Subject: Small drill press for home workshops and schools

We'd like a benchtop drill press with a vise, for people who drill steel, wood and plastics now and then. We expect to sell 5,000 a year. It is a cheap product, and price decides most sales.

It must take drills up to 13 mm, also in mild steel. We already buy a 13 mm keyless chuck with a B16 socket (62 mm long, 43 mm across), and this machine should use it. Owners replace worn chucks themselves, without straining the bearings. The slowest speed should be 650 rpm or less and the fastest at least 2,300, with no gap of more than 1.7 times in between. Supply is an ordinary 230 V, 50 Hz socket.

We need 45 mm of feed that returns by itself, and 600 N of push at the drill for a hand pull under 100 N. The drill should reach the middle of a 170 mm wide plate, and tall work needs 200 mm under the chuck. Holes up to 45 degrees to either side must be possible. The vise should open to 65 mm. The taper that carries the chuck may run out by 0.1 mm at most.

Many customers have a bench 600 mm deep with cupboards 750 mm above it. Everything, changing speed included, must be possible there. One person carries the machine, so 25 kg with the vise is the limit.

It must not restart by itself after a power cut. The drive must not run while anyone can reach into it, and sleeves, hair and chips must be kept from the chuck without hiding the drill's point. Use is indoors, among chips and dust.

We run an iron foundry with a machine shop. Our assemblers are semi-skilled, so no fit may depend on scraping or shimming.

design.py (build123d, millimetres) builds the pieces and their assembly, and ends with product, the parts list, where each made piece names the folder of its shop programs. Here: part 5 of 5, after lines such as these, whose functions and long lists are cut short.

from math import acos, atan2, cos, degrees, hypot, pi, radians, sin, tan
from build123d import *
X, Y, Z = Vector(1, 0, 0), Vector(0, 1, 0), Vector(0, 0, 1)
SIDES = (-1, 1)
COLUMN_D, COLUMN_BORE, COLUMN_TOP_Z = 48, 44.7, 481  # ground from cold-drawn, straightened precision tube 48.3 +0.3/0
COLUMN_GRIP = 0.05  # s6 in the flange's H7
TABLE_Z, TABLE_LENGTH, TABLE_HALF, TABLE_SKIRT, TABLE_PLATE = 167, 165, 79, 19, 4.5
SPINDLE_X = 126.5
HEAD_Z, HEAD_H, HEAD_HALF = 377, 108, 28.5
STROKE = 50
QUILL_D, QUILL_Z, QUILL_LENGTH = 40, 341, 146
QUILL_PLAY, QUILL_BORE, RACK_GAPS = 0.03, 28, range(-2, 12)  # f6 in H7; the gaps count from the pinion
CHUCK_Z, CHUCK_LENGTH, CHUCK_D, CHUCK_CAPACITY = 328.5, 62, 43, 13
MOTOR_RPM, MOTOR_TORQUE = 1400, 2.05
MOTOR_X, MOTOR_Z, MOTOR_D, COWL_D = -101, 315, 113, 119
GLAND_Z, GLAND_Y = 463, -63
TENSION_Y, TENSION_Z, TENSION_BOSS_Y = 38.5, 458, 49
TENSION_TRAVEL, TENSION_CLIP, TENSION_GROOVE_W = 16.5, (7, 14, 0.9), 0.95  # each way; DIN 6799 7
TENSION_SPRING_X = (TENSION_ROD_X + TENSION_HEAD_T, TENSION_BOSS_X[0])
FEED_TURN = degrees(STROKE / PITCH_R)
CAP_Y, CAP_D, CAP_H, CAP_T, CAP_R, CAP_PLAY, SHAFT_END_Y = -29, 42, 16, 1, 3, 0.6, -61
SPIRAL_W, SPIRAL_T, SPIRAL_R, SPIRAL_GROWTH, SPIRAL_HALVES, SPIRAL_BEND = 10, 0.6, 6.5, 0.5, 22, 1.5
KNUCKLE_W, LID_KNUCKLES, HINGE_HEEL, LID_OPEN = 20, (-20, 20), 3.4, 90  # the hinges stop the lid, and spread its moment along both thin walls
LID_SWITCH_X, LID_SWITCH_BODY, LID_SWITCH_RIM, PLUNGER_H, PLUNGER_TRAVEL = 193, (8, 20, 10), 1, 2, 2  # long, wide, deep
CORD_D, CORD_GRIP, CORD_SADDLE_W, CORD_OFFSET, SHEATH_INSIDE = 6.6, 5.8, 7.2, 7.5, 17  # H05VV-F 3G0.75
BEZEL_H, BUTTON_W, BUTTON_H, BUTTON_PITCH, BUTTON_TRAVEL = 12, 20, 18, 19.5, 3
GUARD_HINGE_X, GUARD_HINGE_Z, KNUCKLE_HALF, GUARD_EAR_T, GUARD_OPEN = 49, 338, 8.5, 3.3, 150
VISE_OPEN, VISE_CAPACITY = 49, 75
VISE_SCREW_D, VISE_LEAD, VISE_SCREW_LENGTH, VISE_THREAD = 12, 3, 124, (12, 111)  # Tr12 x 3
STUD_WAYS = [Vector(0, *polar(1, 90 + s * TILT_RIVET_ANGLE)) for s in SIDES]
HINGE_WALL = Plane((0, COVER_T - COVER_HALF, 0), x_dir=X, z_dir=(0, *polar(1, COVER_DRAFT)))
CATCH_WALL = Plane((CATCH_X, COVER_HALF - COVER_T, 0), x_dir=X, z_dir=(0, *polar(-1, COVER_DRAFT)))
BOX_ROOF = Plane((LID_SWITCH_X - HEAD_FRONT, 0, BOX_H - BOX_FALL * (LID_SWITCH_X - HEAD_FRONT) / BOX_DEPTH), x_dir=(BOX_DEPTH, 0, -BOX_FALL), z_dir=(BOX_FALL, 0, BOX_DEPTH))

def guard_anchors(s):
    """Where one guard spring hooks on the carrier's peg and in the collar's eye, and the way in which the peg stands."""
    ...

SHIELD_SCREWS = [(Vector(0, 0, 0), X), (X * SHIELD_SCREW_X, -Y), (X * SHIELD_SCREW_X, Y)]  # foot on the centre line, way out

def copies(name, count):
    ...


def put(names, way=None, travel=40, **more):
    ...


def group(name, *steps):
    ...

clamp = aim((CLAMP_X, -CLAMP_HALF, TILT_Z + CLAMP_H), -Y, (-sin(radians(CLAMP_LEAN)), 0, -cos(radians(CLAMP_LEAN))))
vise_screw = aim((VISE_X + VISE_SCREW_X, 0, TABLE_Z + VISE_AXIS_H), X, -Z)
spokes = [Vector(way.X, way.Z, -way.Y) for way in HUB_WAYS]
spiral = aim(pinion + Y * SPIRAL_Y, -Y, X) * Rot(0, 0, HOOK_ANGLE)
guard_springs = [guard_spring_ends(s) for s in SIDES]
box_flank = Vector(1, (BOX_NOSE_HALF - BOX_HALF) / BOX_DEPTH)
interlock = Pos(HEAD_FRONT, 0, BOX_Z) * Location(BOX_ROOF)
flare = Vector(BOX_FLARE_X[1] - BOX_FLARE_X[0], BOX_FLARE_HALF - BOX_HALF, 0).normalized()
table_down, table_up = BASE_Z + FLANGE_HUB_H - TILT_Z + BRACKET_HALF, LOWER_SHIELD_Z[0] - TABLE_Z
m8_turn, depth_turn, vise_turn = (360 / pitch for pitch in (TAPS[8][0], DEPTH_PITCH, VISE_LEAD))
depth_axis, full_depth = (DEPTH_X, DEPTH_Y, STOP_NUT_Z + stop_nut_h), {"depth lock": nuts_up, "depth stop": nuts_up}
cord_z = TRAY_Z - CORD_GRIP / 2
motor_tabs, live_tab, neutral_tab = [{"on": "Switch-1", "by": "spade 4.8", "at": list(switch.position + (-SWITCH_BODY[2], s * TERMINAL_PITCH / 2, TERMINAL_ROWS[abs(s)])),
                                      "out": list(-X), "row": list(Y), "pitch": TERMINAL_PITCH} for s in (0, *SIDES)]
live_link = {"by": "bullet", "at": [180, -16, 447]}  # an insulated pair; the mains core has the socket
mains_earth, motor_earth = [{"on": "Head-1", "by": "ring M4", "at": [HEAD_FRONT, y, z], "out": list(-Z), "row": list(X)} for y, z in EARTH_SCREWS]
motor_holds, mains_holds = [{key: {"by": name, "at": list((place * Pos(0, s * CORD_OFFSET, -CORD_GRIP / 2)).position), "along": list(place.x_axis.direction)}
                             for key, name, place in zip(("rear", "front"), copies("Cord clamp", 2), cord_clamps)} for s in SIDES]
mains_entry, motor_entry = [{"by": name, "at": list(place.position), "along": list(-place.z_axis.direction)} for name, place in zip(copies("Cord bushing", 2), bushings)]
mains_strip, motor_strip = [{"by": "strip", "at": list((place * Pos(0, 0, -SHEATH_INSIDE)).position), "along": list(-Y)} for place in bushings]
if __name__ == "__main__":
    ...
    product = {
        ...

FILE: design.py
        "stops": [
            {"joint": "quill", "at": 0, "between": ["Buffer ring-1", "Head-1"]},
            {"joint": "quill", "at": STROKE, "between": ["Quill-1", "Guide screw-1"]},
            {"joint": "tension rod", "at": -TENSION_TRAVEL, "between": ["Tension clip-1", "Head-1"]},
            {"joint": "guard", "at": 0, "between": ["Guard carrier-1", "Guard collar-1"]},
            {"joint": "guard", "at": GUARD_OPEN, "between": ["Guard carrier-1", "Guard collar-1"]},
            {"joint": "lid", "at": 0, "between": ["Belt lid-1", "Belt tray-1"]},
            {"joint": "lid", "at": LID_OPEN, "between": ["Lid hinge leaf-1", "Tray hinge leaf-1"]},
            {"joint": "table.slide", "at": table_down, "between": ["Table bracket-1", "Column flange-1"]},
            {"joint": "vise screw", "at": VISE_OPEN * vise_turn, "between": ["Jaw plate-2", "Jaw plate-1"]},
        ],
        "loops": [{"between": ["vise jaw", "vise screw"], "at": list(vise_screw.position), "axis": list(X)}],
        "couples": [
            {"follows": "pulley", "drive": "motor", "between": ["Spindle pulley-1", "Motor pulley-1"], "belt": "Belt-1"},
            {"follows": "spindle", "drive": "pulley", "ratio": 1, "between": ["Spindle-1", "Drive sleeve-1"]},
            {"follows": "quill", "drive": "feed", "ratio": STROKE / FEED_TURN, "between": ["Quill-1", "Pinion shaft-1"]},
        ],
        "followers": [{"joint": "tension rod", "between": ["Tension pad-1", "Motor plate-1"], "toward": -1}],
        "bends": [["Lid catch-1", "Belt tray-1"]],
        "springs": [
            {"copy": "Return spring-1", "from": ["frame", list((spiral * Pos(CAP_D / 2, 2 * SPIRAL_BEND, SPIRAL_W / 2)).position)],
             "to": ["feed", list((spiral * Pos(0, 0, SPIRAL_W / 2)).position)]},
            {"copy": "Tension spring-1", "from": ["tension rod", [TENSION_SPRING_X[0], TENSION_Y, TENSION_Z]], "to": ["frame", [TENSION_SPRING_X[1], TENSION_Y, TENSION_Z]]},
            *[{"copy": name, "from": ["guard", list(low)], "to": ["quill", list(high)]} for name, (low, high) in zip(copies("Guard spring", 2), guard_springs)],
        ],
        "drives": [{"joint": "motor", "by": ["Motor case-1", "Motor shaft-1"], "rated": MOTOR_TORQUE, "peak": 3.65, "speed": MOTOR_RPM * 6, "brake": False}],
        "tools": [{"on": "Chuck body-1", "at": [SPINDLE_X, 0, CHUCK_Z - CHUCK_LENGTH], "payload_kg": 0.15}, {"on": "Table-1", "at": [SPINDLE_X, 0, TABLE_Z], "payload_kg": 10}],
        # Supply: 230 V, 50 Hz, 2.1 A through the mains cord to the two-pole no-volt release switch.
        # The motor cord runs from that switch to the motor, whose run capacitor lies under its own cover.
        # The lid switch lies in the live core ahead of that switch: with the lid up the green button is dead, and shutting the lid starts nothing.
        # Each cord's earth core has its own screw in the head. The belt cover carries only sheathed cords, and is screwed to the head bare metal on bare metal.
        # The mains cord goes on for 2 m to a moulded plug; the socket's 16 A breaker is its fuse
        "harnesses": [
            {"name": "Mains cord", "after": "Tray screw-1",
             "ends": {"supply": {"by": "open", "at": [-34, 12, 323], "out": [0.3, -1, 0.6]}, "strip": mains_strip, "earth": mains_earth, "neutral": neutral_tab,
                      "link": {**live_link, "out": list(Z), "mates": "Interlock leads.link"}},
             "holds": {**mains_holds, "entry": mains_entry},
             "runs": [["supply", 227, [-29, -14, 339], [-17, -33, 378], [-6, -43, 415], [12, -54, 455], [28, -51, 483], "rear", 118, [54, 2, cord_z], [72, 36, cord_z],
                       "front", 100, [148, 59, 486], [172, 45, 483], "entry", SHEATH_INSIDE, "strip"],
                      ["strip", 80, [175, -1, 476], [172, 10, 474], [172, 15, 460], [165, 11, 454], [163, 6, 463], "neutral"],
                      ["strip", 45, [177, -6, 482], [177, -16, 475], "link"],
                      ["strip", 112, [176, -7, 481], [170, -15, 472], [168, -16, 450], [168, -16, 424], [160, -15, 417], "earth"]],
             "cables": [{"kind": "H05VV-F 3x0.75 cable", "d": CORD_D, "from": "supply", "to": "strip",
                         "cores": [["L", "1", "1", "brown", 2.1], ["N", "2", "2", "blue", 2.1], ["PE", "3", "3", "green-yellow"]]}],
             "wires": [["L", "strip.1", "link.1", "0.75 mm2 brown", 2.1], ["N", "strip.2", "neutral.1", "0.75 mm2 blue", 2.1],
                       ["PE", "strip.3", "earth.1", "0.75 mm2 green-yellow"]]},
            {"name": "Motor cord", "after": "Tray screw-1",
             "ends": {"motor": {"on": "Motor case-1", "by": "lead", "at": [MOTOR_X, GLAND_Y, GLAND_Z], "out": [0.6, -1, -0.2]},
                      "strip": motor_strip, "switch": motor_tabs, "earth": motor_earth},
             "holds": {**motor_holds, "entry": motor_entry},
             "runs": [["motor", 305, [-90, -86, 461], [-55, -106, 447], [-18, -114, 420], [16, -96, 399], [32, -73, 410], [35, -67, 445], [41, -62, 478],
                       "rear", 106, [66, -3, cord_z], [78, 24, cord_z], "front", 78, [140, 51, 486], [158, 43, 483], "entry", SHEATH_INSIDE, "strip"],
                      ["strip", 85, [163, -4, 478], [159, -3, 465], [158, 0, 448], [160, 0, 432], [167, 0, 436], "switch"],
                      ["strip", 105, [161, 1, 474], [164, 14, 455], [168, 16, 424], [160, 15, 417], "earth"]],
             "cables": [{"kind": "H05VV-F 3x0.75 cable", "d": CORD_D, "from": "motor", "to": "strip",
                         "cores": [["U1", "1", "1", "brown", 2.1], ["U2", "2", "2", "blue", 2.1], ["PE", "3", "3", "green-yellow"]]}],
             "wires": [["U1", "strip.1", "switch.1", "0.75 mm2 brown", 2.1], ["U2", "strip.2", "switch.2", "0.75 mm2 blue", 2.1],
                       ["PE", "strip.3", "earth.1", "0.75 mm2 green-yellow"]]},
            {"name": "Interlock leads", "after": "Tray screw-1",
             "ends": {"link": {**live_link, "out": list(-Z), "mates": "Mains cord.link"},
                      "lid": {"on": "Lid switch-1", "by": "lead", "at": list((interlock * Pos(0, -LID_SWITCH_BODY[1] / 2, 1.5 - LID_SWITCH_BODY[2])).position),
                              "out": [-1, -1, 0], "row": list(X), "pitch": 2.5},
                      "live": live_tab},
             "runs": [["link", 88, [181, -16, 428], [189, -16, 425], [195, -16, 433], [193, -16, 458], [184, -17, 472], "lid"],
                      ["lid", 68, [183, -16, 482], [170, -15, 484], [160, -12, 479], [162, -7, 468], "live"]],
             "wires": [["L", "link.1", "lid.1", "0.75 mm2 brown", 2.1], ["L1", "lid.2", "live.1", "0.75 mm2 brown", 2.1]]},
        ],
        "order": [
            put("Base-1"),
            group("column", put("Column flange-1"), put("Column-1", Z, 60)),
            put("@column", Z),
            put(copies("Flange bolt", 3), Z),
            group("lever", put("Clamp screw-1"), put("Clamp handle-1", clamp.x_axis.direction), put("Handle rivet-1", clamp.y_axis.direction)),
            group("table", put("Table bracket-1"), put("Tilt scale-1", Z),
                  *[put(stud, way) for stud, way in zip(copies("Scale rivet", 2), STUD_WAYS)],
                  put("@lever", -Y, 50), put("Table-1", X),
                  put("Tilt spring washer-1", path=[[10, 0, 0], [0, 0, -50]]), put("Tilt bolt-1", path=[[35, 0, 0], [0, 0, -50]])),
            put("@table", Z, 400),
            group("quill", put("Spindle-1"), put(["Spindle bearing inner ring-1", "Spindle bearing outer ring-1"], Z, 250), put("Quill-1", Z, 250),
                  put(["Spindle bearing inner ring-2", "Spindle bearing outer ring-2"], Z, 120), put("Spindle circlip-1", Z, 100), put("Buffer ring-1", Z, 200)),
            group("sleeve", put("Drive sleeve-1"), put(["Sleeve bearing inner ring-1", "Sleeve bearing outer ring-1"], Z, 100), put(["Bearing spacer-1", "Outer spacer-1"], Z, 100),
                  put(["Sleeve bearing inner ring-2", "Sleeve bearing outer ring-2"], Z, 100), put("Sleeve circlip-1", Z, 60)),
            group("pinion", put("Pinion shaft-1"), put("Feed hub-1", Y), put("Hub pin-1", Z)),
            group("tensioner", put("Tension rod-1"), put("Tension pad-1", -X), put("Tension spring-1", X, 70)),
            group("motor", put(["Motor case-1", "Motor shaft-1"]), put("Motor plate-1", X), put(copies("Motor screw", 4), X)),
            group("cover", put("Belt lid-1"), put("Lid striker-1", path=[[0, -10, 0], [0, 0, -50]]), put(copies("Striker rivet", 2), -CATCH_WALL.z_dir),
                  put([*copies("Lid hinge leaf", 2), *copies("Tray hinge leaf", 2)], -Z),
                  put("Lid catch-1", path=[[0, -10, 0], [0, 0, -40]]), put(copies("Catch rivet", 2), -CATCH_WALL.z_dir)),
            group("box", put("Switch box-1"), put(["Lid switch-1", "Lid switch plunger-1"], BOX_ROOF.z_dir)),
            group("switch", put("Switch plate-1"), put(["Switch-1", "Start button-1", "Stop button-1"], X)),
            group("collar", put("Guard collar-1"), put("Pinch screw-1", -Y, 60), put("Pinch nut-1", Y, 60)),
            group("guard", put("Guard carrier-1"), put("Upper shield-1", -Z), *[put(name, way) for name, (_, way) in zip(copies("Shield screw", 3), SHIELD_SCREWS)],
                  *[put(name, path=[list(way * -8), [0, 0, -70]]) for name, (_, way) in zip(copies("Shield nut", 3), SHIELD_SCREWS)], put("Lower shield-1", -Z, 70),
                  *[put(name, path=[[0, -20 * s, 0], [0, 0, -40]]) for name, s in zip(copies("Shield clamp screw", 2), SIDES)],
                  *[put(name, s * Y) for name, s in zip(copies("Wing nut", 2), SIDES)]),
            group("head", put("Head-1"), put("Bore circlip-1", Z, 60), put("@sleeve", Z, 60), put("Bore circlip-2", Z, 70),
                  put("@quill", -Z, 200), put("Guide screw-1", Y), put("Guide locknut-1", Y), put("@pinion", Y, 120),
                  put("Return spring-1", -Y), put("Spring cap-1", -Y), put("Spring cap nut-1", -Y), put("Spring cap nut-2", -Y),
                  put("@tensioner", -X, 150), put("Tension clip-1", Y, 15), put("Thumb screw-1", Y), put("@motor", -X, 60),
                  *[put(name, path=[[0, 0, -23 * s], [0, -40, 0]]) for name, s in zip(copies("Pivot bolt", 2), SIDES)],
                  *[put(name, path=[[0, 0, 14 * s], [0, -40, 0]]) for name, s in zip(copies("Pivot nut", 2), SIDES)],
                  put("@box", X), put(copies("Switch box screw", 2), X, 70),
                  put("Depth scale-1", flare.cross(Z)),
                  put("@collar", -Z, 70), put("Collar circlip-1", -Z, 50), put("Depth rod-1", Z, 180), put("Depth rod washer-1", -Z), put("Depth rod nut-1", -Z),
                  put("Stop nut-1", Z, 100), put("Stop nut-2", Z, 100), put("Depth pointer-1", Z, 70),
                  put("@guard", -Z, 70), put("Guard hinge screw-1", -Y, 70), put("Guard hinge nut-1", Y),
                  *[put(name, guard_anchors(s)[2]) for name, s in zip(copies("Guard spring", 2), SIDES)],
                  put("Belt tray-1", Z, 90), put(copies("Tray washer", 4), Z), put(copies("Tray screw", 4), Z),
                  *[put(name, s * Y, 60) for name, s in zip(copies("Cord clamp", 2), SIDES)], put(copies("Cord clamp screw", 2), Z), put(copies("Cord bushing", 2), Z.cross(box_flank), 60),
                  put(copies("Earth lock washer", 2), X, 70), put(copies("Earth screw", 2), X, 70), put("@switch", X), put(copies("Switch plate screw", 2), X),
                  put("Spindle pulley-1", Z, 80), put("Pulley nut-1", Z), put("Motor pulley-1", Z, 60), put("Pulley set screw-1", path=[[-45, 0, 0], [0, 0, 60]]),
                  put("Belt-1", in_place="wound"),  # endless, and laid over both pulleys with the motor swung forward
                  put("@cover", Z, 70), put(copies("Hinge rivet", 8), -HINGE_WALL.z_dir)),
            put("@head", Z, 240),
            put(copies("Head set screw", 2), Y),
            *[put(f"{name}-{k + 1}", way) for k, way in enumerate(spokes) for name in ("Feed rod", "Feed grip")],
            put(["Chuck body-1", "Chuck sleeve-1"], path=[[0, 0, -80], [150, 0, 0]]),
            group("vise jaw", put("Vise jaw-1"), put("Jaw plate-2", -X), put(["Jaw screw-3", "Jaw screw-4"], -X)),
            group("vise", put("Vise body-1"), put("Jaw plate-1", Z), put(["Jaw screw-1", "Jaw screw-2"], X, 150), put("@vise jaw", Z),
                  put("Vise screw-1", X, 72, lead=VISE_LEAD, at=list(vise_screw.position)), put("Vise handle-1", -Z), put("Handle rivet-2", Y),
                  put("Jaw grub screw-1", -Z), put("Keeper plate-1", -Z), put(copies("Keeper screw", 2), -Z)),
            put("@vise", X, 200),
        ],
        "show": [
            {"move": {"vise screw": 1080}, "seconds": 0.8},
            {"move": {"table clamp": 270}, "seconds": 0.3},
            {"move": {"table.slide": -40, "table.turn": -25, "tilt": 8}, "seconds": 0.7},
            {"move": {"table.slide": -10, "table.turn": 0, "tilt": 0}, "seconds": 0.7},
            {"move": {"table clamp": 0, **full_depth}, "seconds": 0.5},
            {"move": {"start": BUTTON_TRAVEL}, "seconds": 0.2},
            {"move": {"start": 0, "motor": 3600, "feed": FEED_TURN}, "seconds": 1.8, "steady": True},
            {"move": {"motor": 6000, "feed": 0}, "seconds": 1.2, "steady": True},
            {"move": {"stop": BUTTON_TRAVEL}, "seconds": 0.2},
            {"move": {"stop": 0, "guard": GUARD_OPEN, "lid": LID_OPEN, "interlock": PLUNGER_TRAVEL}, "seconds": 1},
        ],
        "tolerances": {
            "Head": {"features": [{"at": [SPINDLE_X, 0, HEAD_H / 2], "size": "H7"}]},
            "Quill": {"features": [{"at": [(QUILL_D - QUILL_PLAY) / 2, 0, QUILL_LENGTH / 2], "size": "js6"}]},
            "Column flange": {"features": [{"at": [COLUMN_D / 2, 0, 0], "size": "H7"}]},
            "Column": {"features": [{"at": [(COLUMN_D + COLUMN_GRIP) / 2, 0, 0], "size": "js6"}]},
        },
        "spec": {
            "size": [453, 235, 575],
            "grams": 19300,
            "volts": 230,
            "watts": 460,
            "rpm": 2600,
            "mates": [["Spindle-1", "B16 arbor"]],
            "work": [{"drive": "feed", "by": "hand", "out": "quill", "travel": STROKE, "newtons": 700},
                     {"drive": "vise screw", "by": "hand", "out": "vise jaw", "travel": VISE_CAPACITY, "newtons": 3000}],
            "loads": [{"on": "Table-1", "newtons": 800, "way": [0, 0, -1], "at": [SPINDLE_X, 0, TABLE_Z]}, {"joint": "spindle", "newton_metres": 5.2}],
        },
    }
